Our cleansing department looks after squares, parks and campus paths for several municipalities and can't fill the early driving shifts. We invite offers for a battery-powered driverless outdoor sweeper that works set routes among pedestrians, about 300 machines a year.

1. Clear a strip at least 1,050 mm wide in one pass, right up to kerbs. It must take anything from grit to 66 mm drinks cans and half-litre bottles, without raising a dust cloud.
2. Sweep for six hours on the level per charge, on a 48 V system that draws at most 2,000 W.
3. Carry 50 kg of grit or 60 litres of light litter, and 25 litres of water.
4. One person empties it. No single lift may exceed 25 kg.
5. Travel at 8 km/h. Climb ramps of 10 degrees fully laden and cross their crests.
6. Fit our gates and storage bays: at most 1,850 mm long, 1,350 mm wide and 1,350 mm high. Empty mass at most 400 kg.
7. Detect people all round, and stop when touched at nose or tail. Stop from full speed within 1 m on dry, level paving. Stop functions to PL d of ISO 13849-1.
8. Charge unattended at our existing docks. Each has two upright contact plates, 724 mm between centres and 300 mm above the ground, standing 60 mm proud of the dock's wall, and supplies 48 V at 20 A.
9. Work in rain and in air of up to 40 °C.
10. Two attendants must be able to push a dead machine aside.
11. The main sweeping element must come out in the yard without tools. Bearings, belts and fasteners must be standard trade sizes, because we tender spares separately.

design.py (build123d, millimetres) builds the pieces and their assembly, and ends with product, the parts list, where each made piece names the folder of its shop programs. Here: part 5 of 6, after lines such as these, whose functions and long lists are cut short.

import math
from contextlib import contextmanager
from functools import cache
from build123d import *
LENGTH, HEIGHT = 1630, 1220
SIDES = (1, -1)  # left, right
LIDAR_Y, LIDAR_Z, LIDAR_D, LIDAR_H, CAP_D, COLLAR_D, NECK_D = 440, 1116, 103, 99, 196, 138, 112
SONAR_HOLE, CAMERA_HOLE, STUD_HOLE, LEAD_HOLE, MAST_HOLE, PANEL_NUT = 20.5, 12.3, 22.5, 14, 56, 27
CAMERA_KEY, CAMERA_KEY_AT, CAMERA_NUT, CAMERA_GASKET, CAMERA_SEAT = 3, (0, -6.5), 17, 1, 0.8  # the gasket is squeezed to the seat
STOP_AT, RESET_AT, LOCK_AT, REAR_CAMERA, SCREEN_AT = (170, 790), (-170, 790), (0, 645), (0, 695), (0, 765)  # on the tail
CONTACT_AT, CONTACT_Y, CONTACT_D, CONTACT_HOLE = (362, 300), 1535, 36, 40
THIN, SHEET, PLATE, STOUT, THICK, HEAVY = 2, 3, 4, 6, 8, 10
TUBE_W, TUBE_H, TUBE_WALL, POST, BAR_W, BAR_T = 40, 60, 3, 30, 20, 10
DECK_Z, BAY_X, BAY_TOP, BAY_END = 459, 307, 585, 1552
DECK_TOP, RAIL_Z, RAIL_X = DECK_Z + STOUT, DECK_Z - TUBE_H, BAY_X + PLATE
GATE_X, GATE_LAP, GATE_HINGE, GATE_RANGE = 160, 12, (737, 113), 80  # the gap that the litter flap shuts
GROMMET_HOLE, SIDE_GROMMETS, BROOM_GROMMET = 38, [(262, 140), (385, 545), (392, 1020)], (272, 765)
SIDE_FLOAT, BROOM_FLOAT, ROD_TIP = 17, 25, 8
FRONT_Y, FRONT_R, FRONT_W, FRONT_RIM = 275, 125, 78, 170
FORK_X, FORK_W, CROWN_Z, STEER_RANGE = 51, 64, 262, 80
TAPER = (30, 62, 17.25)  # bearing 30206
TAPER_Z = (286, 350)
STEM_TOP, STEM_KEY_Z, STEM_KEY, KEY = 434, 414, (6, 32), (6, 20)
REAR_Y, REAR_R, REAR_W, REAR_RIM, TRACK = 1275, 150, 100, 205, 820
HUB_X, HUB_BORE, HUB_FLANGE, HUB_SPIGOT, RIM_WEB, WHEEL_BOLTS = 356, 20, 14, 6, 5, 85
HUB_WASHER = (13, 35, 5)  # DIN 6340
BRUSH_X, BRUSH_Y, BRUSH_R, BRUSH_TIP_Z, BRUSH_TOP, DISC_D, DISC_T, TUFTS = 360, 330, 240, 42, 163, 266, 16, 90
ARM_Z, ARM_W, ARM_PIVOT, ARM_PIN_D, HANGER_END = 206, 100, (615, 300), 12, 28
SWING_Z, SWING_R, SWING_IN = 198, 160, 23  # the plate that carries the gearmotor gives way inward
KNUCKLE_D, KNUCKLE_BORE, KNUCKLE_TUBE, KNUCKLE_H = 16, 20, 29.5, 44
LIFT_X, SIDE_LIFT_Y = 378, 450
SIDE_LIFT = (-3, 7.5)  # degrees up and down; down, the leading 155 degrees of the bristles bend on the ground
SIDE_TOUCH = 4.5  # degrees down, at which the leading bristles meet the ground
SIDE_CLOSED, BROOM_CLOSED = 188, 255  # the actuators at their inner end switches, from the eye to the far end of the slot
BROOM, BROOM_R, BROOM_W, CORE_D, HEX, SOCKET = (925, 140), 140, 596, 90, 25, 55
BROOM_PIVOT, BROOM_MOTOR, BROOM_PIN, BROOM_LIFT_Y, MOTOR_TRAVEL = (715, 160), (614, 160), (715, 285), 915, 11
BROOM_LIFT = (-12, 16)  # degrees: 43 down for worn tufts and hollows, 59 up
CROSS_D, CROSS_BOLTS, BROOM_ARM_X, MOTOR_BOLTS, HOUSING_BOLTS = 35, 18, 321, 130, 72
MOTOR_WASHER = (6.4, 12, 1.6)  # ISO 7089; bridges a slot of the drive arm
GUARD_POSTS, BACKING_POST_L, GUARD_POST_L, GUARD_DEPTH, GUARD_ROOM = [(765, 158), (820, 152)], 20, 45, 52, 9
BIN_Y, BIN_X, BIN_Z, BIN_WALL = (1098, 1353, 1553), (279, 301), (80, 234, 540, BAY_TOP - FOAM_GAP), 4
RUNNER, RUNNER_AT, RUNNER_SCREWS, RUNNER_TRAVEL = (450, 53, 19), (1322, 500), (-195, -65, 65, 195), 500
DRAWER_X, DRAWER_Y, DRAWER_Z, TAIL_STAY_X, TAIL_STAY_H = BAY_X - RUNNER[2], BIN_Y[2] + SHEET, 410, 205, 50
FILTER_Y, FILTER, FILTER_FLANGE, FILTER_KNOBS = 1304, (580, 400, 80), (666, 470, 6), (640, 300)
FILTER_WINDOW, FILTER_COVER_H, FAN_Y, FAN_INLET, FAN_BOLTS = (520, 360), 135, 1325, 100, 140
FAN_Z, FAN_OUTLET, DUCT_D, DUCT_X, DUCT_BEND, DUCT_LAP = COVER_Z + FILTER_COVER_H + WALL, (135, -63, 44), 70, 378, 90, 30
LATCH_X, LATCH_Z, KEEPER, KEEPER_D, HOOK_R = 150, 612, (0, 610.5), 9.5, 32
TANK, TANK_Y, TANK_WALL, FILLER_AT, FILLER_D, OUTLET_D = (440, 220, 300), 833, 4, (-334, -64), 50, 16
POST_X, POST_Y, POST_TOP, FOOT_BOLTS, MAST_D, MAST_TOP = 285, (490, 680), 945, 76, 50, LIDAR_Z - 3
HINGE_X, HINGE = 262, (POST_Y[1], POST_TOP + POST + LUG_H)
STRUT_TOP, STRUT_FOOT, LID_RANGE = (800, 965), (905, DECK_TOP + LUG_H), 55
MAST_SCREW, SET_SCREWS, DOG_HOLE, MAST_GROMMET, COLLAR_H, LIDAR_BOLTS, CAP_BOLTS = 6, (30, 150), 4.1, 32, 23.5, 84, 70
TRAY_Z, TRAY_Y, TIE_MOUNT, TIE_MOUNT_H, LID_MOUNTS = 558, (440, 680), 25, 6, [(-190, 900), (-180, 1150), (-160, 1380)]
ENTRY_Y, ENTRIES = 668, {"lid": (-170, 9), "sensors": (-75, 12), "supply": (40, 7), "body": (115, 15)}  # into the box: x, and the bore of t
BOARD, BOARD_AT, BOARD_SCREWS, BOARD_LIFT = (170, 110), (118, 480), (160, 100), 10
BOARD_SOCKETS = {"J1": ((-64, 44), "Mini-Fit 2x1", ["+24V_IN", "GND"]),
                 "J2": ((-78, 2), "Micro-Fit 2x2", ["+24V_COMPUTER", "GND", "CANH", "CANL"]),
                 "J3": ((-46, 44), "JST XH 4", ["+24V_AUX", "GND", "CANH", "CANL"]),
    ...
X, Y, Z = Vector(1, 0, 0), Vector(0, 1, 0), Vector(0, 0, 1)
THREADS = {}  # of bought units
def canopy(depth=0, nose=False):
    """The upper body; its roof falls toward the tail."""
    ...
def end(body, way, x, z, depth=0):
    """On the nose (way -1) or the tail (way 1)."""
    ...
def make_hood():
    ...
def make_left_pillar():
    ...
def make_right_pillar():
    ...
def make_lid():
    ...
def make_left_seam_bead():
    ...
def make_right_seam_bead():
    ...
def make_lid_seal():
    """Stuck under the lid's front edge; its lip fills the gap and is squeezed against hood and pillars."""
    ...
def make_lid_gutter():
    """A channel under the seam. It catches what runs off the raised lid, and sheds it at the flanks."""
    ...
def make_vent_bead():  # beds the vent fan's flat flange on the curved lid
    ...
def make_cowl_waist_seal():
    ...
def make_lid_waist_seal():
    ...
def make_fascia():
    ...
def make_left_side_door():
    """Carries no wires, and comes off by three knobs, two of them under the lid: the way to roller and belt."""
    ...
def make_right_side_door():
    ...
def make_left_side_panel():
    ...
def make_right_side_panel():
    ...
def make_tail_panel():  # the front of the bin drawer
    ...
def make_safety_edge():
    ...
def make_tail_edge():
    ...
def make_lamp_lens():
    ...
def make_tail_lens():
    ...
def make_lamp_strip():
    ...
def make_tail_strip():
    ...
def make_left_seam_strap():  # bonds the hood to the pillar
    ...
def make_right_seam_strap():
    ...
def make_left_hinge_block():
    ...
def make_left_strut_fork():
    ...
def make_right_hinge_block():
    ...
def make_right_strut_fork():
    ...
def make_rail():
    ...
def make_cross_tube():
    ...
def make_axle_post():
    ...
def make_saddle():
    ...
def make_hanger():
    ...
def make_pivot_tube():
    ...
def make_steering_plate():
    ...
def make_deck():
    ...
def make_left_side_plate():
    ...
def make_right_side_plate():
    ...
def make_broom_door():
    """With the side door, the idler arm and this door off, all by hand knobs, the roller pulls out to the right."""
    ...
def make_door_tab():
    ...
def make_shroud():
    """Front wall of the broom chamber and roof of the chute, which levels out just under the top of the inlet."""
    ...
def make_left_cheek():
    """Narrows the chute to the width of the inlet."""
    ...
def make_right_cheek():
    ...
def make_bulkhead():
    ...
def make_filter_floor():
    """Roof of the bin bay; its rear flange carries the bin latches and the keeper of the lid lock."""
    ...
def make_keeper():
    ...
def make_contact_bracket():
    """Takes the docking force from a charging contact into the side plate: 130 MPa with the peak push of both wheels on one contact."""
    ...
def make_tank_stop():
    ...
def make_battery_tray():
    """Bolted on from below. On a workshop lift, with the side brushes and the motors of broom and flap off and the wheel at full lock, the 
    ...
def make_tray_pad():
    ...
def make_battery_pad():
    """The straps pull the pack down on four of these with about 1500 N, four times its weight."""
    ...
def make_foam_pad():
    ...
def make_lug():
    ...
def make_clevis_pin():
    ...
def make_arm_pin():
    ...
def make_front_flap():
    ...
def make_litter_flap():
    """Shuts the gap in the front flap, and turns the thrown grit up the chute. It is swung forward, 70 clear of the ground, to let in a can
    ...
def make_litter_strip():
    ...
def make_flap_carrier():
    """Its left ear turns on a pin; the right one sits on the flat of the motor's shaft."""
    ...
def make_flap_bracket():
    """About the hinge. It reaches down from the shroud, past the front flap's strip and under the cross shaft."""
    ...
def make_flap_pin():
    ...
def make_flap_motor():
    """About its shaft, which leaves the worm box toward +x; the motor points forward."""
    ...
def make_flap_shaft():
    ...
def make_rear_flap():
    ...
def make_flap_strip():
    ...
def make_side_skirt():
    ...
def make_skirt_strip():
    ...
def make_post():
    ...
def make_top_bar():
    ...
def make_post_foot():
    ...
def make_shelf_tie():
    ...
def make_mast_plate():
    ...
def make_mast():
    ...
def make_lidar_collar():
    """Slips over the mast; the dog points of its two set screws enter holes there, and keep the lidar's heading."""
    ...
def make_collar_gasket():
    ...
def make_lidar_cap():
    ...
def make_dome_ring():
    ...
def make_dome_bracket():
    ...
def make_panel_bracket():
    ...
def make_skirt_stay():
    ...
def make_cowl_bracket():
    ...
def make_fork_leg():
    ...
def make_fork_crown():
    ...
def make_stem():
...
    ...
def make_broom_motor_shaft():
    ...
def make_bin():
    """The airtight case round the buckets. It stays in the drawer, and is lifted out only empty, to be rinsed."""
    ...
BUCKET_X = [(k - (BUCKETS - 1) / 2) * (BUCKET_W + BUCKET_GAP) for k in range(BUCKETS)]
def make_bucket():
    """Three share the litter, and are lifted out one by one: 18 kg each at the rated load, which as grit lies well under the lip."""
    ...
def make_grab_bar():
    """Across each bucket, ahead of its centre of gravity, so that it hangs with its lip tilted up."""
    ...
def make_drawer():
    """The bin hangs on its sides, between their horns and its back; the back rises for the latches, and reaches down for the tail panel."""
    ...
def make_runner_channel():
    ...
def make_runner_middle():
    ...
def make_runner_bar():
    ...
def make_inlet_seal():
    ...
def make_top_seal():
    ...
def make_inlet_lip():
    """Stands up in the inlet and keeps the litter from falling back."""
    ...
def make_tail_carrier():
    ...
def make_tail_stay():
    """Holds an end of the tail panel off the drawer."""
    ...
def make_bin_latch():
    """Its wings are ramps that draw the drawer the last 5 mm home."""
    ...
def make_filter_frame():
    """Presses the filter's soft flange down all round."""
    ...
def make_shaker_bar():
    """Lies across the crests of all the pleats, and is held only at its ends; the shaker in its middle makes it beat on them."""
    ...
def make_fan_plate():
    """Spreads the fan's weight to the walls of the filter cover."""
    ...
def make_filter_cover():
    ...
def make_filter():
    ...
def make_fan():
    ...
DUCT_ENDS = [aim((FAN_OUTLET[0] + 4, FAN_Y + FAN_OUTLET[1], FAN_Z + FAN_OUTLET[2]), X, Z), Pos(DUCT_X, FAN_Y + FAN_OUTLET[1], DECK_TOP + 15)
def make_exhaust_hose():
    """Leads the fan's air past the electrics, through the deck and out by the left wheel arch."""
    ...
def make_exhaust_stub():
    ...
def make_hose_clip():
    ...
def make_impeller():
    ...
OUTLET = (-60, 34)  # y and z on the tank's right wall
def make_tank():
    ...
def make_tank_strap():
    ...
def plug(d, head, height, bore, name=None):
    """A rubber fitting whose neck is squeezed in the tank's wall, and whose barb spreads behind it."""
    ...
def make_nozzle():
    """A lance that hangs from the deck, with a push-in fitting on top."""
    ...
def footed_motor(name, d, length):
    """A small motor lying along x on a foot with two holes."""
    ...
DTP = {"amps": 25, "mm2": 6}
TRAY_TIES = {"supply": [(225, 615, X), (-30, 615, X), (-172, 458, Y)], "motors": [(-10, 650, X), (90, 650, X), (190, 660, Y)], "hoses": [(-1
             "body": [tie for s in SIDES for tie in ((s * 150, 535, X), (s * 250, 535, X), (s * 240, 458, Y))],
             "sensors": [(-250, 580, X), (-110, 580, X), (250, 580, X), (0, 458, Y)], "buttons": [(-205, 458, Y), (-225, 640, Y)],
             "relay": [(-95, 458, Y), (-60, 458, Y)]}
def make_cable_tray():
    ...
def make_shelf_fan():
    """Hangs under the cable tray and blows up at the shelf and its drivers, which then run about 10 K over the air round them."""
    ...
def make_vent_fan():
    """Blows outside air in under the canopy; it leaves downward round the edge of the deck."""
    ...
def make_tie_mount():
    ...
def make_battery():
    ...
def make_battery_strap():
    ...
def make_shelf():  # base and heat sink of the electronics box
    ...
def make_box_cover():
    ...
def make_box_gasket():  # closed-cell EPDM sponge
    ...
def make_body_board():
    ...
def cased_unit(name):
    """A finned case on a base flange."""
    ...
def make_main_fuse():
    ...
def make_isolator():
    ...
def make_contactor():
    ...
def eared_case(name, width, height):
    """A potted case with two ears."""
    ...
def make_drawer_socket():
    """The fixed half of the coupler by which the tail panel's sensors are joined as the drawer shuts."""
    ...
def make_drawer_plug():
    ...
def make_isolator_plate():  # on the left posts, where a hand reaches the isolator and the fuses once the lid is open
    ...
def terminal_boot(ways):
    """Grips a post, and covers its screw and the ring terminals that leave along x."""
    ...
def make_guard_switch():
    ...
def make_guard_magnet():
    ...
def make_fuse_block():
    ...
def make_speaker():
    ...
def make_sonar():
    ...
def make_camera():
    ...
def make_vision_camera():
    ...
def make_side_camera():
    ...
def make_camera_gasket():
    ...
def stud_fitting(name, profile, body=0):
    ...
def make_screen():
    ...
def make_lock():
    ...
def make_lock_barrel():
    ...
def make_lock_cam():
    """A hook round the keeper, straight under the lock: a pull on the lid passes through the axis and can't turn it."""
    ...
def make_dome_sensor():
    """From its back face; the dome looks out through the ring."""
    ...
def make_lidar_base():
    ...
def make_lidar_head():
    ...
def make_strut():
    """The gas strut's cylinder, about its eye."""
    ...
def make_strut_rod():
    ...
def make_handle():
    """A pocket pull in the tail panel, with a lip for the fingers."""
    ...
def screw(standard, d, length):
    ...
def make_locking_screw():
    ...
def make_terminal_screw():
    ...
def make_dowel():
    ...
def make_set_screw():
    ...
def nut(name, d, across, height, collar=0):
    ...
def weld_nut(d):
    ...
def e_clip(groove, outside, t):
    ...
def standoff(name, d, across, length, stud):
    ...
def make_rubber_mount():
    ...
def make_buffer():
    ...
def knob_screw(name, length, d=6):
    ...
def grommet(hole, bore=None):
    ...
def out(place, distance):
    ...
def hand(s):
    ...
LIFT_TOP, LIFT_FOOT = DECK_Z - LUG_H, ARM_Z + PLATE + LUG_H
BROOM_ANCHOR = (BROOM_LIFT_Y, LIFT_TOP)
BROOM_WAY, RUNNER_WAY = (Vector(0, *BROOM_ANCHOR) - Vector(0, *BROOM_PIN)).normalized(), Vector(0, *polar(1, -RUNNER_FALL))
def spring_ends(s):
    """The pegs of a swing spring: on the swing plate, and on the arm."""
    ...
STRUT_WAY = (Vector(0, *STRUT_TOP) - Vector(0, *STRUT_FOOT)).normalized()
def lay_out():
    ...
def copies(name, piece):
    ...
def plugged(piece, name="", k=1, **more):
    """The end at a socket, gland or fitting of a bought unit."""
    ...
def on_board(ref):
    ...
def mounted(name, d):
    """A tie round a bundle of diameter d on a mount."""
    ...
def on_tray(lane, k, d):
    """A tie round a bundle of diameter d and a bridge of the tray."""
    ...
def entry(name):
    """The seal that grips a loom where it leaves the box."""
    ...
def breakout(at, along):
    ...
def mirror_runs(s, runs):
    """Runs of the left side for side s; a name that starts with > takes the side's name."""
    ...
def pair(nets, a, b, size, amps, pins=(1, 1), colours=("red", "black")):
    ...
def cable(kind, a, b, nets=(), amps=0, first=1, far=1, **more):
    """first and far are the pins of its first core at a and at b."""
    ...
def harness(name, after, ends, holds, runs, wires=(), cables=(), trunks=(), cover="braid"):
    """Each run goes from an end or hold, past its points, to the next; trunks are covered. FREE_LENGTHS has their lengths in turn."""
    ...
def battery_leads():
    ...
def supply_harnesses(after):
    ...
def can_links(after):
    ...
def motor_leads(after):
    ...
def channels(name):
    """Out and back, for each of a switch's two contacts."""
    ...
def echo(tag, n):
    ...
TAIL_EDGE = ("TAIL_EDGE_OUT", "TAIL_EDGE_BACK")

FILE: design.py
def body_harness(after):
    x, drivers = ENTRIES["body"][0], ("traction", "broom", "brush")
    ends = {**{ref: on_board(ref) for ref in ("J4", "J5", "J7")}, "brushes": plugged("Brush driver", "motors"), "charge": plugged("Battery", "charge", **DTP),
            "broom lift": plugged("Broom actuator"), "pump": plugged("Pump"), "shaker": plugged("Feedthrough", "outside"), "fan": plugged("Fan"),
            "safety edge": plugged("Safety edge", keyed="numbered sleeve"), "brake": plugged("Transaxle", "brake"), "flap": plugged("Flap motor"),
            "shelf fan": plugged("Shelf fan"), "coupler": plugged("Drawer socket"),
            **{f"relay {name}": plugged("Safety relay", name) for name in ("guards", "outputs")},
            **{f"{name} enable": plugged(f"{name.title()} driver", "enable", keyed="numbered sleeve") for name in drivers},
            **{name: plugged("Guard switch", k=k, keyed="numbered sleeve") for k, name in enumerate(("lid switch", "drawer switch"), 1)}}
    holds = {"board": breakout((x, ENTRY_Y - 60, 780), Y), "seal": entry("body"), "relay": breakout((-150, 320, 605), Y), "relay tie": on_tray("relay", 0, 15),
             **{name: mounted(name, d) for name, d in (("chute", 8), ("lift", 9), ("brake tie", 5), ("flap rail", 5), ("flap wall", 5))}}
    trunks = [["board", "seal"], ["seal", (85, 635, 640), (50, 570, 595), "left root"], ["left root", "right root"],
              ["right tank", (-315, 955, 530), (-265, 1005, 540), "chute"], ["relay tie", "relay"], ["relay tie", (-80, 520, 568), (-20, 540, 568), "left root"]]
    runs = [*([ref, "board"] for ref in ("J4", "J5", "J7")), ["brushes", (90, 500, 600), "left root"], ["charge", (45, 420, 570), (60, 490, 590), "left root"],
            ["left rear drop", "lift"], ["lift", (345, 1000, 285), "broom lift"], ["right waist", (-355, 840, 560), (-380, 915, 590), "pump"],
            ["chute", (-150, 1000, 620), "shaker"], ["chute", (-110, 1025, 620), (-60, 1090, 790), "fan"], ["right front drop", (-190, 115, 425), "safety edge"],
            ["right arch", (-405, 1235, 405), "lid switch"], ["right tail", (-385, 1490, 435), "drawer switch"],
            ["relay", "relay guards"], ["relay", "relay outputs"], ["relay tie", (-70, 525, 580), (20, 540, 590), "traction enable"], ["relay tie", "broom enable"],
            ["relay tie", (-70, 525, 575), (40, 505, 575), (120, 450, 600), "brush enable"],
            ["lift", (322, 1020, 240), "brake tie"], ["brake tie", (305, 1135, 130), "brake"], ["right root", (-85, 515, 612), "shelf fan"], ["left tail", (385, 1490, 435), "coupler"],
            ["right middle drop", (-360, 555, 390), "flap rail"], ["flap rail", (-292, 685, 365), "flap wall"], ["flap wall", (-245, 690, 215), "flap"]]
    wires = (pair(("+24V_SHAKER", "SHAKER"), "J4", "shaker", "AWG18", 0.9, (5, 1)) + pair(("+24V_PUMP", "PUMP"), "J5", "pump", "AWG18", 0.9, (5, 1))
             + pair(("+24V_AUX", "GND"), "J5", "shelf fan", "AWG26", 0.2, (9, 1)))
    cables = [cable("2x0.75 cable", "brushes", "fan", ("FAN_PLUS", "FAN_MINUS"), 2.5, 5), cable("2x0.5 cable", "J5", "flap", ("FLAP_A", "FLAP_B"), 0.5, 7),
              cable("2x0.5 cable", "relay outputs", "brake", ("BRAKE_PLUS", "BRAKE_MINUS"), 0.85, 7),
              cable("4x0.14 cable", "relay guards", "lid switch", channels("LID"), 0.01), cable("4x0.14 cable", "relay guards", "drawer switch", channels("DRAWER"), 0.01, 5),
              cable("2x0.14 cable", "relay guards", "safety edge", ("NOSE_EDGE_OUT", "NOSE_EDGE_BACK"), 0.01, 9), cable("2x0.14 cable", "relay guards", "coupler", TAIL_EDGE, 0.01, 11, 5)]
    cables += [cable("2x0.34 cable", "relay outputs", f"{name} enable", [f"STO_{name.upper()}_{channel}" for channel in "AB"], 0.02, 1 + 2 * k) for k, name in enumerate(drivers)]
    for first, name in ((1, "left lift"), (6, "right lift"), (11, "broom lift")):
        cables.append(cable("5x0.34 robot cable", "J7", name, BOARD_SOCKETS["J7"][2][first - 1:first + 4], 1.3, first))
    for k, s in enumerate(SIDES):
        h, tag, board = hand(s), hand(s)[0].upper(), f"J{4 + k}"
        sonars = (7 + 3 * k, 8 + 3 * k, 9 + 3 * k, 3 + 2 * k, 4 + 2 * k)
        ends |= {f"{h} sonar {n}": plugged("Sonar", k=copy, keyed="numbered sleeve") for n, copy in enumerate(sonars, 1)}
        ends |= {f"{h} {name}": plugged(piece, k=k + 1, keyed="numbered sleeve") for name, piece in (
            ("lamp", "Lamp strip"), ("tail lamp", "Tail strip"), ("brush", "Brush gearmotor"), ("contact", "Charging contact"))}
        ends[f"{h} hub"] = plugged("Sonar hub", h, keyed="numbered sleeve")
        ends[f"{h} lift"] = plugged("Actuator", k=k + 1, exit=Y)
        holds |= {f"{h} {name}": mounted(f"{h} {name}", d) for name, d in (("nose", 9), ("waist", 14), ("tank", 14), ("arch", 11), ("tail", 11), ("hanger", 6), ("arm", 6))}
        holds |= {f"{h} {name}": on_tray("body", 3 * k + n, d) for n, (name, d) in enumerate((("root", 24), ("edge", 19), ("front", 9)))}
        holds |= {f"{h} {name} drop": breakout((s * at[0], at[1], DECK_Z - 22), Z) for name, at in zip(("front", "middle", "rear"), SIDE_GROMMETS)}
        trunks += mirror_runs(s, [[">root", ">edge"], [">root", (215, 520, 567), ">front"], [">front", ">nose"], [">nose", (260, 175, 500), ">front drop"],
                                  [">edge", (360, 542, 545), ">middle drop"], [">edge", (325, 575, 545), (335, 660, 490), ">waist"], [">waist", ">tank"],
                                  [">tank", (350, 985, 505), ">rear drop"], [">rear drop", (393, 1060, 410), ">arch"], [">arch", ">tail"],
                                  [">hub", (45, 515, 595), ">root"]])
        runs += mirror_runs(s, [[">front drop", (238, 105, 385), ">sonar 1"], [">front drop", (285, 175, 385), ">sonar 2"],
                                [">front drop", (275, 120, 420), ">lamp"], [">middle drop", ">sonar 3"], [">middle drop", (400, 560, 350), ">lift"],
                                [">middle drop", ">hanger"], [">hanger", (345, 562, 292), ">arm"], [">arm", (322, 445, 295), ">brush"],
                                [">rear drop", (410, 1060, 398), ">sonar 4"], [">tail", ">tail lamp"], [">tail", (350, 1450, 388), ">sonar 5"],
                                [">tail", (372, 1440, 345), ">contact"]])
        wires += pair(("+24V_AUX", f"LAMP_{tag}"), board, f"{h} lamp", "AWG26", 0.15) + pair(("+24V_AUX", "TAIL"), board, f"{h} tail lamp", "AWG26", 0.1, (3, 1))
        wires.append([("CHARGE_PLUS", "CHARGE_MINUS")[k], f"charge.{k + 1}", f"{h} contact.1", "6 mm2 flex " + ("red", "black")[k], 20])
        cables.append(cable("2x0.75 robot cable", "brushes", f"{h} brush", (f"BRUSH_{tag}_A", f"BRUSH_{tag}_B"), 2, 1 + 2 * k))
        cables += [cable("2x0.14 screened cable", f"{h} hub", f"{h} sonar {n}", echo(tag, n), 0.05, 2 * n - 1, d=3.2) for n in range(1, 6)]
        cables.append(cable("2x0.14 screened cable", "left hub", "coupler", echo(tag, 6), 0.05, 11 + 2 * k, 1 + 2 * k, d=3.2))
    return harness("Body harness", after, ends, holds, runs, wires, cables, trunks)


def tail_harness():
    """Rides on the drawer, from its half of the coupler to the reversing sonars and the tail edge."""
    ends = {"coupler": plugged("Drawer plug"), "edge": plugged("Tail edge", exit=X, row=Z),
            "left": plugged("Sonar", k=1, exit=-Z, keyed="numbered sleeve"), "right": plugged("Sonar", k=2, exit=X, row=Z, keyed="numbered sleeve")}
    holds = {name: mounted(f"tail panel {k}", 6.5) for k, name in enumerate("abc", 1)}
    cables = [cable("2x0.14 screened cable", "coupler", name, echo(name[0].upper(), 6), 0.05, first, d=3.2) for first, name in ((1, "left"), (3, "right"))]
    return harness("Tail harness", "@tail panel", ends, holds, [["coupler", "a"], ["a", "b"], ["b", "c"], ["a", "left"], ["c", "right"], ["c", "edge"]],
                   cables=[*cables, cable("2x0.14 cable", "coupler", "edge", TAIL_EDGE, 0.01, 5)])


def contactor_lead(after):
    return harness("Contactor lead", after, {"relay": plugged("Safety relay", "contactor", keyed="either way round"), "coil": plugged("Contactor", keyed="either way round")},
                   {"tie": mounted("contactor", 5.5)}, [["relay", (-80, 205, 548), "tie"], ["tie", (60, 180, 560), (90, 160, 598), "coil"]],
                   cables=[cable("4x0.34 cable", "relay", "coil", ("COIL_PLUS", "COIL_MINUS", "MIRROR_OUT", "MIRROR_BACK"), 0.2)])


def shaker_lead():
    """Under the filter cover, with a loop by which the cover can be lifted and unplugged."""
    return harness("Shaker lead", "Shaker-1", {"wall": plugged("Feedthrough", "inside"), "shaker": plugged("Shaker", keyed="inside the cover")}, {},
                   [["wall", (-230, 1220, 700), (-190, 1290, 700), "shaker"]], cables=[cable("2x0.75 cable", "wall", "shaker", ("+24V_SHAKER", "SHAKER"), 0.9)])


def sensor_harness(after):
    x, y = ENTRIES["sensors"][0], ENTRY_Y
    far = {"lidar": plugged("Lidar base"), "dome": plugged("Dome sensor"), "vision": plugged("Vision camera"), "front": plugged("Camera", k=2),
           "left": plugged("Side camera"), "right": plugged("Side camera", k=2), "speaker": plugged("Speaker")}
    ends = {**far, **{f"{name} port": plugged("Computer", name, keyed="coloured sleeve") for name in far}}
    ends |= {"J8": on_board("J8"), "lidar supply": plugged("Lidar base", "supply"), "dome supply": plugged("Dome sensor", "supply")}
    post = lambda z: {"tie": "Post-2", "at": (-POST_X, POST_Y[0] - POST / 2 - 4, z), "along": Z}
    holds = {"fan-out": breakout((x, y - 42, 760), Y), "seal": entry("sensors"), "right tie": on_tray("sensors", 0, 8), "root": on_tray("sensors", 1, 12), "left tie": on_tray("sensors", 2, 3),
             "front tie": on_tray("sensors", 3, 9), "servo": mounted("servo", 9), "post foot": post(700), "post head": post(870),
             "bar": {"tie": "Top bar-1", "at": (-150, POST_Y[0] - POST / 2 - 4, POST_TOP + 8), "along": X}}
    trunks = [["fan-out", "seal"], ["seal", (x - 25, y - 20, 640), (-185, 595, 590), "root"], ["root", (-40, 565, 590), (0, 510, 590), "front tie"], ["front tie", "servo"],
              ["J8", (15, 530, 805), (-60, 580, 795), "fan-out"], ["root", "right tie"]]
    runs = [[f"{name} port", "fan-out"] for name in far]
    runs += [["root", "left tie"], ["right tie", "right"], ["left tie", "left"], ["right tie", (-320, 520, 600), (-300, 465, 640), "post foot"],
             ["post foot", "post head"], ["post head", (-255, 468, 940), "bar"], *(["bar", (-40, 448, 950), (0, LIDAR_Y, 1000), name] for name in ("lidar", "lidar supply")),
             ["servo", "dome"], ["servo", "dome supply"], ["servo", "vision"], ["servo", "front"], ["servo", (-60, 185, 590), "speaker"]]
    cables = [cable("Cat6", f"{name} port", name, d=5.5) for name in ("lidar", "dome")]
    cables += [cable("coax", f"{name} port", name, d=2.8) for name in ("vision", "front", "left", "right")]
    wires = pair(("AUDIO_PLUS", "AUDIO_MINUS"), "speaker port", "speaker", "AWG22", 1)
    for first, name in ((1, "lidar supply"), (3, "dome supply")):
        wires += pair(("+24V_LIDAR", "GND"), "J8", name, "AWG26", 0.42, (first, 1))
    return harness("Sensor harness", after, ends, holds, runs, wires, cables, trunks)


def lid_harness(after):
    """From the box and the safety relay, up the right rear post, and in a loop to the roof."""
    x, y, d = ENTRIES["lid"][0], ENTRY_Y, 11
    far = {"satellite": plugged("Satellite antenna"), "radio": plugged("Radio antenna"), "rear": plugged("Camera"), "screen": plugged("Screen", keyed="numbered sleeve"), "vent": plugged("Vent fan")}
    ends = {**far, **{f"{name} port": plugged("Computer", name, keyed="coloured sleeve") for name in far}, "relay": plugged("Safety relay", "buttons"),
            **{name: plugged(f"{name.title()} button", keyed="numbered sleeve") for name in ("stop", "reset")}}
    holds = {name: {"tie": "Post-4", "at": (-POST_X, POST_Y[1] + POST / 2 + d / 2 + 0.2, z), "along": Z} for name, z in (("low", 722), ("high", 860))}
    holds |= {f"roof {k}": mounted(f"roof {k}", d) for k in (1, 2, 3)}
    holds |= {"fan-out": breakout((x, y - 42, 760), Y), "seal": entry("lid"), "tail": mounted("lid tail", 7), "cross": mounted("lid cross", 4),
              "tray front": on_tray("buttons", 0, 7), "tray rear": on_tray("buttons", 1, 7)}
    trunks = [["fan-out", "seal"], ["seal", (x - 15, y + 12, 660), (-255, 705, 665), "low"], ["low", "high"], ["high", (-255, 745, 935), (-200, 810, 985), "roof 1"],
              ["roof 1", "roof 2"], ["roof 2", "roof 3"], ["roof 3", "tail"]]
    runs = [[f"{name} port", "fan-out"] for name in far]
    runs += [["roof 1", (-130, 950, 1000), (-40, 900, 975), "satellite"], ["roof 1", (-150, 975, 975), "radio"], ["tail", (-60, 1535, 750), (-25, 1528, 700), "rear"],
             ["roof 3", (-60, 1480, 800), "screen"], ["tail", "vent"], ["roof 3", (-165, 1460, 820), "reset"], ["roof 3", (-100, 1435, 905), "cross"], ["cross", (140, 1460, 830), "stop"],
             ["relay", (-175, 290, 610), (-200, 380, 590), "tray front"], ["tray front", (-215, 555, 602), "tray rear"], ["tray rear", (-265, 705, 620), "low"]]
    cables = [cable("coax", f"{name} port", name, d=2.8) for name in ("satellite", "radio", "rear")]
    cables += [cable("USB cable", "screen port", "screen", d=4, amps=0.6), cable("2x0.14 cable", "vent port", "vent", ("VENT_PLUS", "VENT_MINUS"), 0.2),
               cable("4x0.14 cable", "relay", "stop", channels("STOP"), 0.01), cable("2x0.14 cable", "relay", "reset", ("RESET_OUT", "RESET_BACK"), 0.01, 5)]
    return harness("Lid harness", after, ends, holds, runs, cables=cables, trunks=trunks)


def hoses(after):
    hose = lambda a, b: cable("PU hose 6x4", a, b, d=6)
    ends = {f"{hand(s)} {name}": end for k, s in enumerate(SIDES, 1) for name, end in (("outlet", plugged("Pump", hand(s))), ("nozzle", plugged("Nozzle", k=k)))}
    under = lambda k: {**on_tray("hoses", k, 6), "at": (*TRAY_TIES["hoses"][k][:2], TRAY_Z - 3.2)}
    return [harness("Suction hose", after, {"tank": plugged("Tank outlet"), "pump": plugged("Pump", "inlet")}, {}, [["tank", (-335, 790, 503), "pump"]], cables=[hose("tank", "pump")]),
            harness("Spray hoses", after, ends, {"a": mounted("hoses", 11), "b": mounted("hose bend", 11), "c": under(0), "d": under(1),
                                                 **{f"{hand(s)} tie": mounted(f"{hand(s)} spray", 6) for s in SIDES}},
                    [["left outlet", "a"], ["right outlet", "a"], ["a", (-350, 560, 475), "b"], ["b", "right tie"], ["b", (-290, 385, 515), (-225, 430, 545), "c"],
                     ["c", "d"], ["d", (290, 400, 520), "left tie"], *(mirror_runs(s, [[">tie", (275, 195, 525), (225, 148, 545), ">nozzle"]])[0] for s in SIDES)],
                    cables=[hose(f"{hand(s)} outlet", f"{hand(s)} nozzle") for s in SIDES])]


def harnesses():
    after = "@fascia"
    return [*battery_leads(), *supply_harnesses(after), *can_links(after), *motor_leads(after), *hoses(after), body_harness(after), contactor_lead(after),
            tail_harness(), shaker_lead(), sensor_harness(after), lid_harness("@lid")]


# ======== Product
STEEL, ALLOY = "mild steel S235", "aluminium 6061-T6"
SILVER, GLOSS, BLACK, ZINC, PLASTIC, RUBBER = "#b4b6b8 paint", "#07090d paint", "#141517 paint", "zinc steel", "black plastic", "black rubber"
TRANSAXLE = "differential transaxle 30:1 with brushless interior-magnet motor 48 V 800 W from 1500 to 4300 rpm, encoder and spring-applied brake 8 N m, coil 24 V 20 W, with hand release"
STEERING = "servo motor 48 V 200 W with CAN driver, bus terminator, absolute encoder and planetary reducer 100:1, hollow output 18"
GEARMOTOR = "DC motor 48 V 90 W with planetary gearbox 36:1, 80 rpm, sealed"
BROOM_DRIVE = "brushless motor 48 V 800 W 1500 rpm with Hall sensors"
ACTUATOR, BROOM_ACTUATOR = (f"linear actuator 24 V 30 W, 500 N, stroke {travel}, self-locking screw with end switches, potentiometer and slotted rod end" for travel in (30, 50))
RUNNERS = "zinc-plated telescopic ball slide 450, travel 500, with end stops, 100 kg a pair"
FAN = "centrifugal fan 48 V 120 W with brushless motor and driver"
REAR_WHEEL, FRONT_WHEEL = "solid rubber wheel 300 x 100 on a steel rim", "solid rubber wheel 250 x 78 on an iron hub"
SIDE_BRUSH, LIDAR = "side brush 480, polypropylene tufts in a plastic disc", "16-line lidar 24 V 10 W"
TAPER_BEARING, BALL_BEARING = "tapered roller bearing 30206", "sealed ball bearing 6204-2RS"
STRUT = "gas strut 150 N, stroke 120, with a hold-open lock at full stroke"  # the pair balances the lid from shut to open
LOCK = "quarter-turn lock 22, 20 across its flats, with keyed wing knob and detent"
FLAP_DRIVE = "DC motor 24 V 10 W with self-locking worm gearbox, 15 rpm, end switches and an 8 mm shaft with a flat, sealed"
COUPLER = "of a sealed six-way docking connector 24 V 2 A with gilt spring contacts"
EDGE = "self-adhesive safety edge 22 x 8, 24 V, with an 8k2 end resistor, cut to length"


def made(name, material, finish, **more):
    return name, {"folder": name.lower().replace(" ", "_"), "material": material, "finish": finish, **more}


def bought(name, what, finish, grams, **more):
    return name, {"bought": what, "finish": finish, "grams": grams, **({"threads": THREADS[name]} if name in THREADS else {}), **more}


def joint(name, on, moves, at, axis, span=None, kind="hinge", **more):
    return {"name": name, "type": kind, "on": on, "moves": moves, "at": at, "axis": axis, **({"range": span} if span else {}), **more}


def stroke(pivot, eye, anchor, angle):
    """By how much a strut from the anchor to an eye grows when the eye swings about the pivot."""
    swung = Vector(*pivot) + (Vector(*eye) - Vector(*pivot)).rotate(Axis.Z, angle)
    return round((swung - Vector(*anchor)).length - math.dist(eye, anchor), 1)


*SIDE_STROKE, SIDE_DOWN = (stroke(ARM_PIVOT, (SIDE_LIFT_Y, LIFT_FOOT), (SIDE_LIFT_Y, LIFT_TOP), a) for a in (*SIDE_LIFT, SIDE_TOUCH))
BROOM_WORN, BROOM_UP = (stroke(BROOM_PIVOT, BROOM_PIN, BROOM_ANCHOR, a) for a in BROOM_LIFT)


def joints():
    """Each brush hangs by a pin in the slot of its actuator's rod. The actuator only lifts it: lowered, it rides on the ground by its own weight."""
    lock = end(canopy, 1, *LOCK_AT)
    lid_open = {"lock": 90, "lid": LID_RANGE}
    unlatched = lid_open | {"left latch": 90, "right latch": 90}
    half = RUNNER_TRAVEL / 2
    drawn_out = unlatched | {"left runner": half, "right runner": half, "drawer": half}
    found = [joint("steering", "frame", "fork", (0, FRONT_Y, TAPER_Z[1]), Z, [-STEER_RANGE, STEER_RANGE]),
             joint("front wheel", "fork", "front wheel", (0, FRONT_Y, FRONT_R), X),
             joint("broom swing", "frame", "broom arms", (0, *BROOM_PIVOT), X, BROOM_LIFT),
             joint("roller", "broom arms", "roller", (0, *BROOM), X),
             joint("broom motor", "broom arms", "broom rotor", (BROOM_ARM_X, *BROOM_MOTOR), X),
             joint("broom actuator eye", "frame", "broom actuator", (LIFT_X, *BROOM_ANCHOR), X, [-4, 5]),
             joint("broom lift", "broom actuator", "broom rod", Vector(LIFT_X, *BROOM_ANCHOR) - BROOM_WAY * 120, -BROOM_WAY, [BROOM_WORN, BROOM_UP], "slide", after={"broom float": 0}),
             joint("broom float", "broom rod", "broom pin", (LIFT_X, *BROOM_PIN), -BROOM_WAY, [0, BROOM_FLOAT], "slide", after={"broom lift": BROOM_WORN}, holds_by="load"),
             joint("litter flap", "frame", "litter flap", (0, *GATE_HINGE), -X, [0, GATE_RANGE]),
             joint("fan", "frame", "impeller", (0, FAN_Y, BAY_TOP + FILTER_COVER_H + 100), Z),
             joint("lid", "frame", "lid", (0, *HINGE), X, [0, LID_RANGE], after={"lock": 90}, holds_by=["Strut-1", "Strut rod-1"]),
             joint("lock", "lid", "lock", lock.position, out(lock, 1), [0, 90], holds_by=["Lock-1", "Lock barrel-1"]),
             joint("left runner", "frame", "left runner", (BAY_X - 10, *RUNNER_AT), RUNNER_WAY, [0, half], "slide", after=unlatched),
             joint("right runner", "frame", "right runner", (10 - BAY_X, *RUNNER_AT), RUNNER_WAY, [0, half], "slide", after=unlatched | {"left runner": half}),
             joint("drawer", "left runner", "drawer", (DRAWER_X + 4, *RUNNER_AT), RUNNER_WAY, [0, half], "slide", after=unlatched | {"left runner": half, "right runner": half}),
             joint("bin", "drawer", "bin", (0, BIN_Y[1], BIN_Z[2]), Z, [0, 500], "slide", comes_out=True, holds_by="hand", after=drawn_out)]
    found += [joint(f"bucket {k}", "bin", f"bucket {k}", (x, BIN_Y[1], BIN_Z[2]), Z, [0, 500], "slide", comes_out=True, holds_by="hand", after=drawn_out)
              for k, x in enumerate(BUCKET_X, 1)]
    for k, s in enumerate(SIDES, 1):
        h = hand(s)
        found += [joint(f"{h} wheel", "frame", f"{h} wheel", (s * HUB_X, REAR_Y, REAR_R), X),
                  joint(f"{h} arm swing", "frame", f"{h} arm", (s * BRUSH_X, *ARM_PIVOT), X, SIDE_LIFT),
                  joint(f"{h} knuckle", f"{h} arm", f"{h} swing", (s * BRUSH_X, BRUSH_Y + SWING_R, ARM_Z + KNUCKLE_H / 2), Z * -s, [0, SWING_IN]),
                  joint(f"{h} brush", f"{h} swing", f"{h} brush", (s * BRUSH_X, BRUSH_Y, ARM_Z), Z * -s),
                  joint(f"{h} actuator eye", "frame", f"{h} actuator", (s * LIFT_X, SIDE_LIFT_Y, LIFT_TOP), X, [-1.5, 3]),
                  joint(f"{h} lift", f"{h} actuator", f"{h} rod", (s * LIFT_X, SIDE_LIFT_Y, LIFT_TOP - 120), -Z, SIDE_STROKE, "slide", after={f"{h} float": 0}),
                  joint(f"{h} float", f"{h} rod", f"{h} pin", (s * LIFT_X, SIDE_LIFT_Y, LIFT_FOOT), Z, [0, SIDE_FLOAT], "slide", after={f"{h} lift": SIDE_STROKE[1]}, holds_by="load"),
                  joint(f"{h} latch", "frame", f"{h} latch", (s * LATCH_X, BIN_Y[2] + 2, LATCH_Z), Y * s, after=lid_open, holds_by=[f"Wave washer-{k}", f"Bin latch-{k}"]),
                  joint(f"{h} strut eye", "frame", f"{h} strut rod", (s * HINGE_X, *STRUT_FOOT), X, [-3, 1]),
                  joint(f"{h} strut", f"{h} strut rod", f"{h} strut", Vector(s * HINGE_X, *STRUT_FOOT) + STRUT_WAY * 350, STRUT_WAY,
                        [0, stroke(HINGE, STRUT_TOP, STRUT_FOOT, LID_RANGE)], "slide")]
    return found


def loops():
    found = [{"between": ["broom arms", "broom pin"], "at": (BROOM_ARM_X + BOSS_L / 2, *BROOM_PIN), "axis": X}]
    for s in SIDES:
        found += [{"between": [f"{hand(s)} arm", f"{hand(s)} pin"], "at": (s * LIFT_X, SIDE_LIFT_Y, LIFT_FOOT), "axis": X},
                  {"between": ["lid", f"{hand(s)} strut"], "at": (s * HINGE_X, *STRUT_TOP), "axis": X}]
    return found


def springs():
    """Each holds its brush out with 30 N, and with 60 N when it is pushed right in."""
    return [{"copy": f"Swing spring-{k}", "from": [f"{hand(s)} swing", spring_ends(s)[0]], "to": [f"{hand(s)} arm", spring_ends(s)[1]]} for k, s in enumerate(SIDES, 1)]


def drives():
    """Traction: 5.1 N m x 30 x 0.9, shared by two wheels, up to 2.8 km/h; from there to 8 km/h the power stays 800 W.

    Steering: 0.64 N m x 100 x 0.8. Broom: 5.1 N m ahead of the 140:56 belt."""
    drive = lambda name, by, rated, peak, speed, **more: {"joint": name, "by": by, "rated": rated, "peak": peak, "speed": speed, **more}
    found = [drive("steering", ["Steering drive-1", "Steering output-1"], 50, 100, 60),
             drive("broom motor", ["Broom motor-1", "Broom motor shaft-1"], 5.1, 10, 9000),
             drive("broom lift", ["Broom actuator-1", "Broom rod-1"], 500, 600, 15, brake=True),
             drive("litter flap", ["Flap motor-1", "Flap shaft-1"], 2.5, 5, 90, brake=True),
             drive("fan", ["Fan-1", "Impeller-1"], 0.3, 0.6, 18000)]
    for k, s in enumerate(SIDES, 1):
        found += [drive(f"{hand(s)} wheel", ["Transaxle-1", f"Half shaft-{k}"], 68, 110, 850, brake=True),
                  drive(f"{hand(s)} brush", [f"Brush gearmotor-{k}", f"Brush shaft-{k}"], 8, 16, 480),
                  drive(f"{hand(s)} lift", [f"Actuator-{k}", f"Actuator rod-{k}"], 500, 600, 15, brake=True)]
    return found


def flows():
    """Litter and air from over the roller, up the chute, through the bin to the filter; air from the fan out under the deck; water from the filler to the tank's outlet."""
    return [{"of": "air", "in": (0, BROOM[0], 2 * BROOM_R + 60), "out": (0, FILTER_Y - 60, BAY_TOP - 60), "bore": 80},
            {"of": "air", "in": DUCT_ENDS[0].position, "out": (DUCT_X, FAN_Y + FAN_OUTLET[1], DECK_TOP), "bore": 55},
            {"of": "water", "in": (FILLER_AT[0], TANK_Y + FILLER_AT[1], DECK_TOP + TANK[2] - 30),
             "out": (-TANK[0] / 2 - 16, TANK_Y + OUTLET[0], DECK_TOP + OUTLET[1]), "bore": 3}]


def lifts(broom, sides):
    """The actuators at these strokes; what they pay out after the tufts meet the ground is slack in their slots."""
    return {"broom lift": broom, "broom float": max(-broom, 0),
            **{f"{hand(s)} {name}": value for s in SIDES for name, value in (("lift", sides), ("float", max(sides - SIDE_DOWN, 0)))}}


AT_WORK = lifts(-BROOM_FLOAT / 2, SIDE_STROKE[1])


def sweeping(seconds, so_far, **more):
    return {"move": {"left brush": 480 * so_far, "right brush": 480 * so_far, "broom motor": -2160 * so_far, "fan": 1440 * so_far, **AT_WORK, **more}, "seconds": seconds, "steady": True}


if __name__ == "__main__":
    lay_out()
    assembly = Compound(children=[
        *copies("Lid", make_lid()),  # Lid
        *copies("Left hinge block", make_left_hinge_block()),  # Left hinge block
        *copies("Right hinge block", make_right_hinge_block()),  # Right hinge block
        *copies("Left strut fork", make_left_strut_fork()),  # Left strut fork
        *copies("Right strut fork", make_right_strut_fork()),  # Right strut fork
        *copies("Deck", make_deck()),  # Deck
        *copies("Rail", make_rail()),  # Rail
        *copies("Cross tube", make_cross_tube()),  # Cross tube
        *copies("Steering plate", make_steering_plate()),  # Steering plate
        *copies("Battery tray", make_battery_tray()),  # Battery tray
        *copies("Tray pad", make_tray_pad()),  # Tray pad
        *copies("Left side plate", make_left_side_plate()),  # Left side plate
        *copies("Right side plate", make_right_side_plate()),  # Right side plate
        *copies("Broom door", make_broom_door()),  # Broom door
        *copies("Door tab", make_door_tab()),  # Door tab
        *copies("Isolator plate", make_isolator_plate()),  # Isolator plate
        *copies("Swing plate", make_swing_plate()),  # Swing plate
        *copies("Knuckle tube", make_knuckle_tube()),  # Knuckle tube
        *copies("Knuckle pin", make_knuckle_pin()),  # Knuckle pin
        *copies("Peg", make_peg()),  # Peg
        *copies("Belt backing", make_belt_backing()),  # Belt backing
        *copies("Drawer", make_drawer()),  # Drawer
        *copies("Tail stay", make_tail_stay()),  # Tail stay
        *copies("Contact bracket", make_contact_bracket()),  # Contact bracket
        *copies("Exhaust stub", make_exhaust_stub()),  # Exhaust stub
        *copies("Tank stop", make_tank_stop()),  # Tank stop
        *copies("Shroud", make_shroud()),  # Shroud
        *copies("Left cheek", make_left_cheek()),  # Left cheek
        *copies("Right cheek", make_right_cheek()),  # Right cheek
        *copies("Bulkhead", make_bulkhead()),  # Bulkhead
        *copies("Filter floor", make_filter_floor()),  # Filter floor
        *copies("Keeper", make_keeper()),  # Keeper
        *copies("Axle post", make_axle_post()),  # Axle post
        *copies("Saddle", make_saddle()),  # Saddle
        *copies("Lug", make_lug()),  # Lug
        *copies("Hanger", make_hanger()),  # Hanger
        *copies("Pivot tube", make_pivot_tube()),  # Pivot tube
        *copies("Post", make_post()),  # Post
        *copies("Top bar", make_top_bar()),  # Top bar
        *copies("Post foot", make_post_foot()),  # Post foot
        *copies("Shelf tie", make_shelf_tie()),  # Shelf tie
        *copies("Cable tray", make_cable_tray()),  # Cable tray
        *copies("Mast plate", make_mast_plate()),  # Mast plate
        *copies("Mast", make_mast()),  # Mast
        *copies("Brush arm", make_brush_arm()),  # Brush arm
        *copies("Drive arm", make_drive_arm()),  # Drive arm
        *copies("Idler arm", make_idler_arm()),  # Idler arm
        *copies("Dome bracket", make_dome_bracket()),  # Dome bracket
        *copies("Panel bracket", make_panel_bracket()),  # Panel bracket
        *copies("Skirt stay", make_skirt_stay()),  # Skirt stay
        *copies("Cowl bracket", make_cowl_bracket()),  # Cowl bracket
        *copies("Tail carrier", make_tail_carrier()),  # Tail carrier
        *copies("Fork leg", make_fork_leg()),  # Fork leg
        *copies("Fork crown", make_fork_crown()),  # Fork crown
        *copies("Flap strip", make_flap_strip()),  # Flap strip
        *copies("Skirt strip", make_skirt_strip()),  # Skirt strip
        *copies("Battery strap", make_battery_strap()),  # Battery strap
        *copies("Tank strap", make_tank_strap()),  # Tank strap
        *copies("Bin latch", make_bin_latch()),  # Bin latch
        *copies("Fan plate", make_fan_plate()),  # Fan plate
        *copies("Cross shaft", make_cross_shaft()),  # Cross shaft
        *copies("Stem", make_stem()),  # Stem
        *copies("Lift boss", make_lift_boss()),  # Lift boss
        *copies("Lift pin", make_lift_pin()),  # Lift pin
        *copies("Front axle", make_front_axle()),  # Front axle
        *copies("Wheel hub", make_wheel_hub()),  # Wheel hub
        *copies("Drive stub", make_drive_stub()),  # Drive stub
        *copies("Idler stub", make_idler_stub()),  # Idler stub
        *copies("Motor pulley", make_motor_pulley()),  # Motor pulley
        *copies("Spacer", make_spacer()),  # Spacer
        *copies("Clevis pin", make_clevis_pin()),  # Clevis pin
        *copies("Arm pin", make_arm_pin()),  # Arm pin
        *copies("Steering head", make_steering_head()),  # Steering head
        *copies("Brush hub", make_brush_hub()),  # Brush hub
        *copies("Bearing housing", make_bearing_housing()),  # Bearing housing
        *copies("Roller pulley", make_roller_pulley()),  # Roller pulley
        *copies("Dome ring", make_dome_ring()),  # Dome ring
        *copies("Lidar collar", make_lidar_collar()),  # Lidar collar
        *copies("Lidar cap", make_lidar_cap()),  # Lidar cap

        *copies("Shelf", make_shelf()),  # Shelf
        *copies("Filter frame", make_filter_frame()),  # Filter frame
        *copies("Shaker bar", make_shaker_bar()),  # Shaker bar
        *copies("Grab bar", make_grab_bar()),  # Grab bar
        *copies("Arm bush", make_arm_bush()),  # Arm bush
        *copies("Knuckle bush", make_knuckle_bush()),  # Knuckle bush
        *copies("Shaft bush", make_shaft_bush()),  # Shaft bush
        *copies("Brush guard", make_brush_guard()),  # Brush guard
        *copies("Front flap", make_front_flap()),  # Front flap
        *copies("Litter flap", make_litter_flap()),  # Litter flap
        *copies("Litter strip", make_litter_strip()),  # Litter strip
        *copies("Flap carrier", make_flap_carrier()),  # Flap carrier
        *copies("Flap bracket", make_flap_bracket()),  # Flap bracket
        *copies("Flap pin", make_flap_pin()),  # Flap pin
        *copies("Flap motor", make_flap_motor()),  # Flap motor
        *copies("Flap shaft", make_flap_shaft()),  # Flap shaft
        *copies("Inlet lip", make_inlet_lip()),  # Inlet lip
        *copies("Side skirt", make_side_skirt()),  # Side skirt
        *copies("Rear flap", make_rear_flap()),  # Rear flap
        *copies("Inlet seal", make_inlet_seal()),  # Inlet seal
        *copies("Top seal", make_top_seal()),  # Top seal
        *copies("Collar gasket", make_collar_gasket()),  # Collar gasket
        *copies("Foam pad", make_foam_pad()),  # Foam pad
        *copies("Battery pad", make_battery_pad()),  # Battery pad
        *copies("Box gasket", make_box_gasket()),  # Box gasket
        *copies("Bin", make_bin()),  # Bin
        *copies("Bucket", make_bucket()),  # Bucket
        *copies("Tank", make_tank()),  # Tank
        *copies("Body board", make_body_board()),  # Body board
        *copies("Hood", make_hood()),  # Hood
        *copies("Left seam strap", make_left_seam_strap()),  # Left seam strap
        *copies("Right seam strap", make_right_seam_strap()),  # Right seam strap
        *copies("Left pillar", make_left_pillar()),  # Left pillar
        *copies("Right pillar", make_right_pillar()),  # Right pillar
        *copies("Left side panel", make_left_side_panel()),  # Left side panel
        *copies("Right side panel", make_right_side_panel()),  # Right side panel
        *copies("Tail panel", make_tail_panel()),  # Tail panel
        *copies("Fascia", make_fascia()),  # Fascia
        *copies("Lamp lens", make_lamp_lens()),  # Lamp lens
        *copies("Tail lens", make_tail_lens()),  # Tail lens
        *copies("Left side door", make_left_side_door()),  # Left side door
        *copies("Right side door", make_right_side_door()),  # Right side door
        *copies("Filter cover", make_filter_cover()),  # Filter cover
        *copies("Box cover", make_box_cover()),  # Box cover
        *copies("Belt guard", make_belt_guard()),  # Belt guard
        *copies("Transaxle", make_transaxle()),  # Transaxle
        *copies("Half shaft", make_half_shaft()),  # Half shaft
        *copies("Rear rim", make_rear_rim()),  # Rear rim
        *copies("Rear tyre", tyre(REAR_R, REAR_W, REAR_RIM, (-22, 0, 22))),  # Rear tyre
        *copies("Front rim", make_front_rim()),  # Front rim
        *copies("Front tyre", tyre(FRONT_R, FRONT_W, FRONT_RIM, ())),  # Front tyre
        *copies("Steering drive", make_steering_drive()),  # Steering drive
        *copies("Steering output", make_steering_output()),  # Steering output
        *copies("Taper cup", make_taper_cup()),  # Taper cup
        *copies("Taper cone", make_taper_cone()),  # Taper cone
        *copies("Lip seal", ring(39.9, TAPER[1], 7)),  # Lip seal
        *copies("Locknut", make_locknut()),  # Locknut
        *copies("Key", parallel_key(*KEY)),  # Key
        *copies("Stem key", parallel_key(*STEM_KEY)),  # Stem key
        *copies("Bearing inner ring", make_bearing_inner_ring()),  # Bearing inner ring
        *copies("Bearing outer ring", make_bearing_outer_ring()),  # Bearing outer ring
        *copies("Brush gearmotor", make_brush_gearmotor()),  # Brush gearmotor
        *copies("Brush shaft", make_brush_shaft()),  # Brush shaft
        *copies("Brush disc", make_brush_disc()),  # Brush disc
        *copies("Brush bristles", make_brush_bristles()),  # Brush bristles
        *copies("Actuator", actuator("Actuator", SIDE_CLOSED, SIDE_FLOAT)),  # Actuator
        *copies("Broom actuator", actuator("Broom actuator", BROOM_CLOSED, BROOM_FLOAT)),  # Broom actuator
        *copies("Actuator rod", actuator_rod(SIDE_CLOSED, SIDE_FLOAT)),  # Actuator rod
        *copies("Broom rod", actuator_rod(BROOM_CLOSED, BROOM_FLOAT)),  # Broom rod
        *copies("Swing spring", make_swing_spring()),  # Swing spring
        *copies("Runner channel", make_runner_channel()),  # Runner channel
        *copies("Runner middle", make_runner_middle()),  # Runner middle
        *copies("Runner bar", make_runner_bar()),  # Runner bar
        *copies("Roller", make_roller()),  # Roller
        *copies("Broom motor", make_broom_motor()),  # Broom motor
        *copies("Broom motor shaft", make_broom_motor_shaft()),  # Broom motor shaft
        *copies("Belt", make_belt()),  # Belt
        *copies("Backing post", standoff("Backing post", 6, 10, BACKING_POST_L, THICK)),  # Backing post
        *copies("Guard post", standoff("Guard post", 6, 10, GUARD_POST_L, THICK)),  # Guard post
        *copies("Filter", make_filter()),  # Filter
        *copies("Fan", make_fan()),  # Fan
        *copies("Impeller", make_impeller()),  # Impeller
        *copies("Exhaust hose", make_exhaust_hose()),  # Exhaust hose
        *copies("Hose clip", make_hose_clip()),  # Hose clip
        *copies("Feedthrough", stud_fitting("Feedthrough", [(30, 0), (30, 4), (0, 4)])),  # Feedthrough
        *copies("Shaker", footed_motor("Shaker", 48, 88)),  # Shaker
        *copies("Pump", footed_motor("Pump", 50, 90)),  # Pump
        *copies("Filler cap", plug(FILLER_D, 64, 14, 2)),  # Filler cap
        *copies("Tank outlet", plug(OUTLET_D, 22, 14, 4, "Tank outlet")),  # Tank outlet
        *copies("Nozzle", make_nozzle()),  # Nozzle
        *copies("Nozzle nut", nut("Nozzle nut", 12, 18, 6)),  # Nozzle nut
        *copies("Battery", make_battery()),  # Battery
        *copies("Main fuse", make_main_fuse()),  # Main fuse
        *copies("Isolator", make_isolator()),  # Isolator
        *copies("Contactor", make_contactor()),  # Contactor
        *copies("Safety relay", eared_case("Safety relay", 60, 36)),  # Safety relay
        *copies("Brake resistor", eared_case("Brake resistor", 40, 22)),  # Brake resistor
        *copies("Shelf fan", make_shelf_fan()),  # Shelf fan
        *copies("Vent fan", make_vent_fan()),  # Vent fan
        *copies("Vent bead", make_vent_bead()),  # Vent bead
        *copies("Terminal screw", make_terminal_screw()),  # Terminal screw
        *copies("Fuse block", make_fuse_block()),  # Fuse block
        *copies("Terminal boot", terminal_boot([1])),  # Terminal boot
        *copies("Twin boot", terminal_boot(SIDES)),  # Twin boot
        *copies("Speaker", make_speaker()),  # Speaker
        *copies("Computer", cased_unit("Computer")),  # Computer
        *copies("Traction driver", cased_unit("Traction driver")),  # Traction driver
        *copies("Broom driver", cased_unit("Broom driver")),  # Broom driver
        *copies("Brush driver", cased_unit("Brush driver")),  # Brush driver
        *copies("Converter", cased_unit("Converter")),  # Converter
        *copies("Sonar hub", cased_unit("Sonar hub")),  # Sonar hub
        *copies("Lidar base", make_lidar_base()),  # Lidar base
        *copies("Lidar head", make_lidar_head()),  # Lidar head
        *copies("Dome sensor", make_dome_sensor()),  # Dome sensor
        *copies("Lamp strip", make_lamp_strip()),  # Lamp strip
        *copies("Tail strip", make_tail_strip()),  # Tail strip
        *copies("Sonar", make_sonar()),  # Sonar
        *copies("Camera", make_camera()),  # Camera
        *copies("Vision camera", make_vision_camera()),  # Vision camera
        *copies("Side camera", make_side_camera()),  # Side camera
        *copies("Camera gasket", make_camera_gasket()),  # Camera gasket
        *copies("Camera nut", nut("Camera nut", 12, CAMERA_NUT, 6)),  # Camera nut
        *copies("Satellite antenna", stud_fitting("Satellite antenna", [(108, 0), (108, 14), (136, 18), (136, 22), (84, 37, 90), (0, 38)])),  # Satellite antenna
        *copies("Radio antenna", stud_fitting("Radio antenna", [(140, 0), (138, 3), (70, 19, 90), (0, 19.5)])),  # Radio antenna
        *copies("Stop button", stud_fitting("Stop button", [(30, 0), (30, 8), (22, 8), (22, 16), (40, 16), (40, 28, 6), (0, 30)], 20)),  # Stop button
        *copies("Reset button", stud_fitting("Reset button", [(30, 0), (30, 9, 2), (23, 9), (23, 7), (0, 7)], 20)),  # Reset button
        *copies("Safety edge", make_safety_edge()),  # Safety edge
        *copies("Tail edge", make_tail_edge()),  # Tail edge
        *copies("Drawer socket", make_drawer_socket()),  # Drawer socket
        *copies("Drawer plug", make_drawer_plug()),  # Drawer plug
        *copies("Guard switch", make_guard_switch()),  # Guard switch
        *copies("Guard magnet", make_guard_magnet()),  # Guard magnet
        *copies("Screen", make_screen()),  # Screen
        *copies("Charging contact", stud_fitting("Charging contact", [(CONTACT_D, 0), (CONTACT_D, LENGTH - CONTACT_Y, 3), (0, LENGTH - CONTACT_Y)])),  # Charging contact
        *copies("Lock", make_lock()),  # Lock
        *copies("Lock barrel", make_lock_barrel()),  # Lock barrel
        *copies("Lock cam", make_lock_cam()),  # Lock cam
        *copies("Panel nut", nut("Panel nut", 22, PANEL_NUT, 6)),  # Panel nut
        *copies("Handle", make_handle()),  # Handle
        *copies("Strut", make_strut()),  # Strut
        *copies("Strut rod", make_strut_rod()),  # Strut rod
        *copies("Knob", knob_screw("Knob", 16)),  # Knob
        *copies("Arm knob", knob_screw("Arm knob", 20, 8)),  # Arm knob
        *copies("Filter knob", knob_screw("Filter knob", 30)),  # Filter knob
        *copies("Rubber mount", make_rubber_mount()),  # Rubber mount
        *copies("Buffer", make_buffer()),  # Buffer
        *copies("Grommet", grommet(GROMMET_HOLE)),  # Grommet
        *copies("Mast grommet", grommet(MAST_GROMMET)),  # Mast grommet
        *copies("Cable seal 7", grommet(GROMMET_HOLE, ENTRIES["supply"][1])),  # Cable seal 7
        *copies("Cable seal 9", grommet(GROMMET_HOLE, ENTRIES["lid"][1])),  # Cable seal 9
        *copies("Cable seal 12", grommet(GROMMET_HOLE, ENTRIES["sensors"][1])),  # Cable seal 12
        *copies("Cable seal 15", grommet(GROMMET_HOLE, ENTRIES["body"][1])),  # Cable seal 15
        *copies("Tie mount", make_tie_mount()),  # Tie mount
        *copies("Board post", standoff("Board post", 3, 5.5, BOARD_LIFT, STOUT)),  # Board post
        *copies("End washer", ring(6.6, 26, THIN, 0)),  # End washer
        *copies("Locking screw", make_locking_screw()),  # Locking screw
        *copies("Dowel", make_dowel()),  # Dowel
        *copies("Weld nut M5", weld_nut(5)),  # Weld nut M5
        *copies("Weld nut M6", weld_nut(6)),  # Weld nut M6
        *copies("Left seam bead", make_left_seam_bead()),  # Left seam bead
        *copies("Right seam bead", make_right_seam_bead()),  # Right seam bead
        *copies("Lid seal", make_lid_seal()),  # Lid seal
        *copies("Lid gutter", make_lid_gutter()),  # Lid gutter
        *copies("Cowl waist seal", make_cowl_waist_seal()),  # Cowl waist seal
        *copies("Lid waist seal", make_lid_waist_seal()),  # Lid waist seal
        *copies("Hub washer", ring(*HUB_WASHER, 0)),  # Hub washer
        *copies("Motor washer", ring(*MOTOR_WASHER, 0)),  # Motor washer
        *copies("Hub nut", nut("Hub nut", 12, 18, 10.8, 3.6)),  # Hub nut
        *copies("Latch nut", nut("Latch nut", 6, 10, 5.2, 1.8)),  # Latch nut
        *copies("Wave washer", ring(6.4, 12, 0.5, 0)),  # Wave washer
        *copies("Set screw", make_set_screw()),  # Set screw
        *copies("Pin clip", e_clip(6, 12, 0.7)),  # Pin clip
        *copies("Arm clip", e_clip(9, 18.5, 1.1)),  # Arm clip
        *copies("Cap screw M3x6", screw("ISO4762", 3, 6)),  # Cap screw M3x6
        *copies("Cap screw M4x16", screw("ISO4762", 4, 16)),  # Cap screw M4x16
        *copies("Cap screw M6x12", screw("ISO4762", 6, 12)),  # Cap screw M6x12
        *copies("Cap screw M6x16", screw("ISO4762", 6, 16)),  # Cap screw M6x16
        *copies("Cap screw M6x20", screw("ISO4762", 6, 20)),  # Cap screw M6x20
        *copies("Cap screw M6x25", screw("ISO4762", 6, 25)),  # Cap screw M6x25
        *copies("Cap screw M8x12", screw("ISO4762", 8, 12)),  # Cap screw M8x12
        *copies("Cap screw M8x20", screw("ISO4762", 8, 20)),  # Cap screw M8x20
        *copies("Cap screw M10x20", screw("ISO4762", 10, 20)),  # Cap screw M10x20
        *copies("Cap screw M10x25", screw("ISO4762", 10, 25)),  # Cap screw M10x25
        *copies("Button screw M4x8", screw("ISO7380", 4, 8)),  # Button screw M4x8
        *copies("Button screw M4x10", screw("ISO7380", 4, 10)),  # Button screw M4x10
        *copies("Button screw M5x8", screw("ISO7380", 5, 8)),  # Button screw M5x8
        *copies("Button screw M5x10", screw("ISO7380", 5, 10)),  # Button screw M5x10
        *copies("Button screw M5x12", screw("ISO7380", 5, 12)),  # Button screw M5x12
        *copies("Button screw M5x16", screw("ISO7380", 5, 16)),  # Button screw M5x16
        *copies("Button screw M6x10", screw("ISO7380", 6, 10)),  # Button screw M6x10
        *copies("Button screw M6x16", screw("ISO7380", 6, 16)),  # Button screw M6x16
        *copies("Button screw M10x25", screw("ISO7380", 10, 25)),  # Button screw M10x25
    ])

    product = {
        "name": "Driverless outdoor sweeper",
        "yearly": 300,
        "pieces": dict([
            made("Lid", "ABS", SILVER),
            made("Left hinge block", "PA12", PLASTIC),
            made("Right hinge block", "PA12", PLASTIC),
            made("Left strut fork", "PA12", PLASTIC),
            made("Right strut fork", "PA12", PLASTIC),
            made("Deck", STEEL, BLACK),
            made("Rail", STEEL, BLACK),
            made("Cross tube", STEEL, BLACK),
            made("Steering plate", STEEL, BLACK),
            made("Battery tray", STEEL, BLACK),
            made("Tray pad", STEEL, BLACK),
            made("Left side plate", STEEL, BLACK),
            made("Right side plate", STEEL, BLACK),
            made("Broom door", STEEL, BLACK),
            made("Door tab", STEEL, BLACK),
            made("Isolator plate", STEEL, BLACK),
            made("Swing plate", STEEL, BLACK),
            made("Knuckle tube", STEEL, BLACK),
            made("Knuckle pin", "structural steel S355", BLACK),
            made("Peg", STEEL, BLACK),
            made("Belt backing", STEEL, BLACK),
            made("Drawer", STEEL, BLACK),
            made("Tail stay", STEEL, BLACK),
            made("Contact bracket", STEEL, BLACK),
            made("Exhaust stub", STEEL, BLACK),
            made("Tank stop", STEEL, BLACK),
            made("Shroud", STEEL, BLACK),
            made("Left cheek", STEEL, BLACK),
            made("Right cheek", STEEL, BLACK),
            made("Bulkhead", STEEL, BLACK),
            made("Filter floor", STEEL, BLACK),
            made("Keeper", STEEL, BLACK),
            made("Axle post", STEEL, BLACK),
            made("Saddle", STEEL, BLACK),
            made("Lug", STEEL, BLACK),
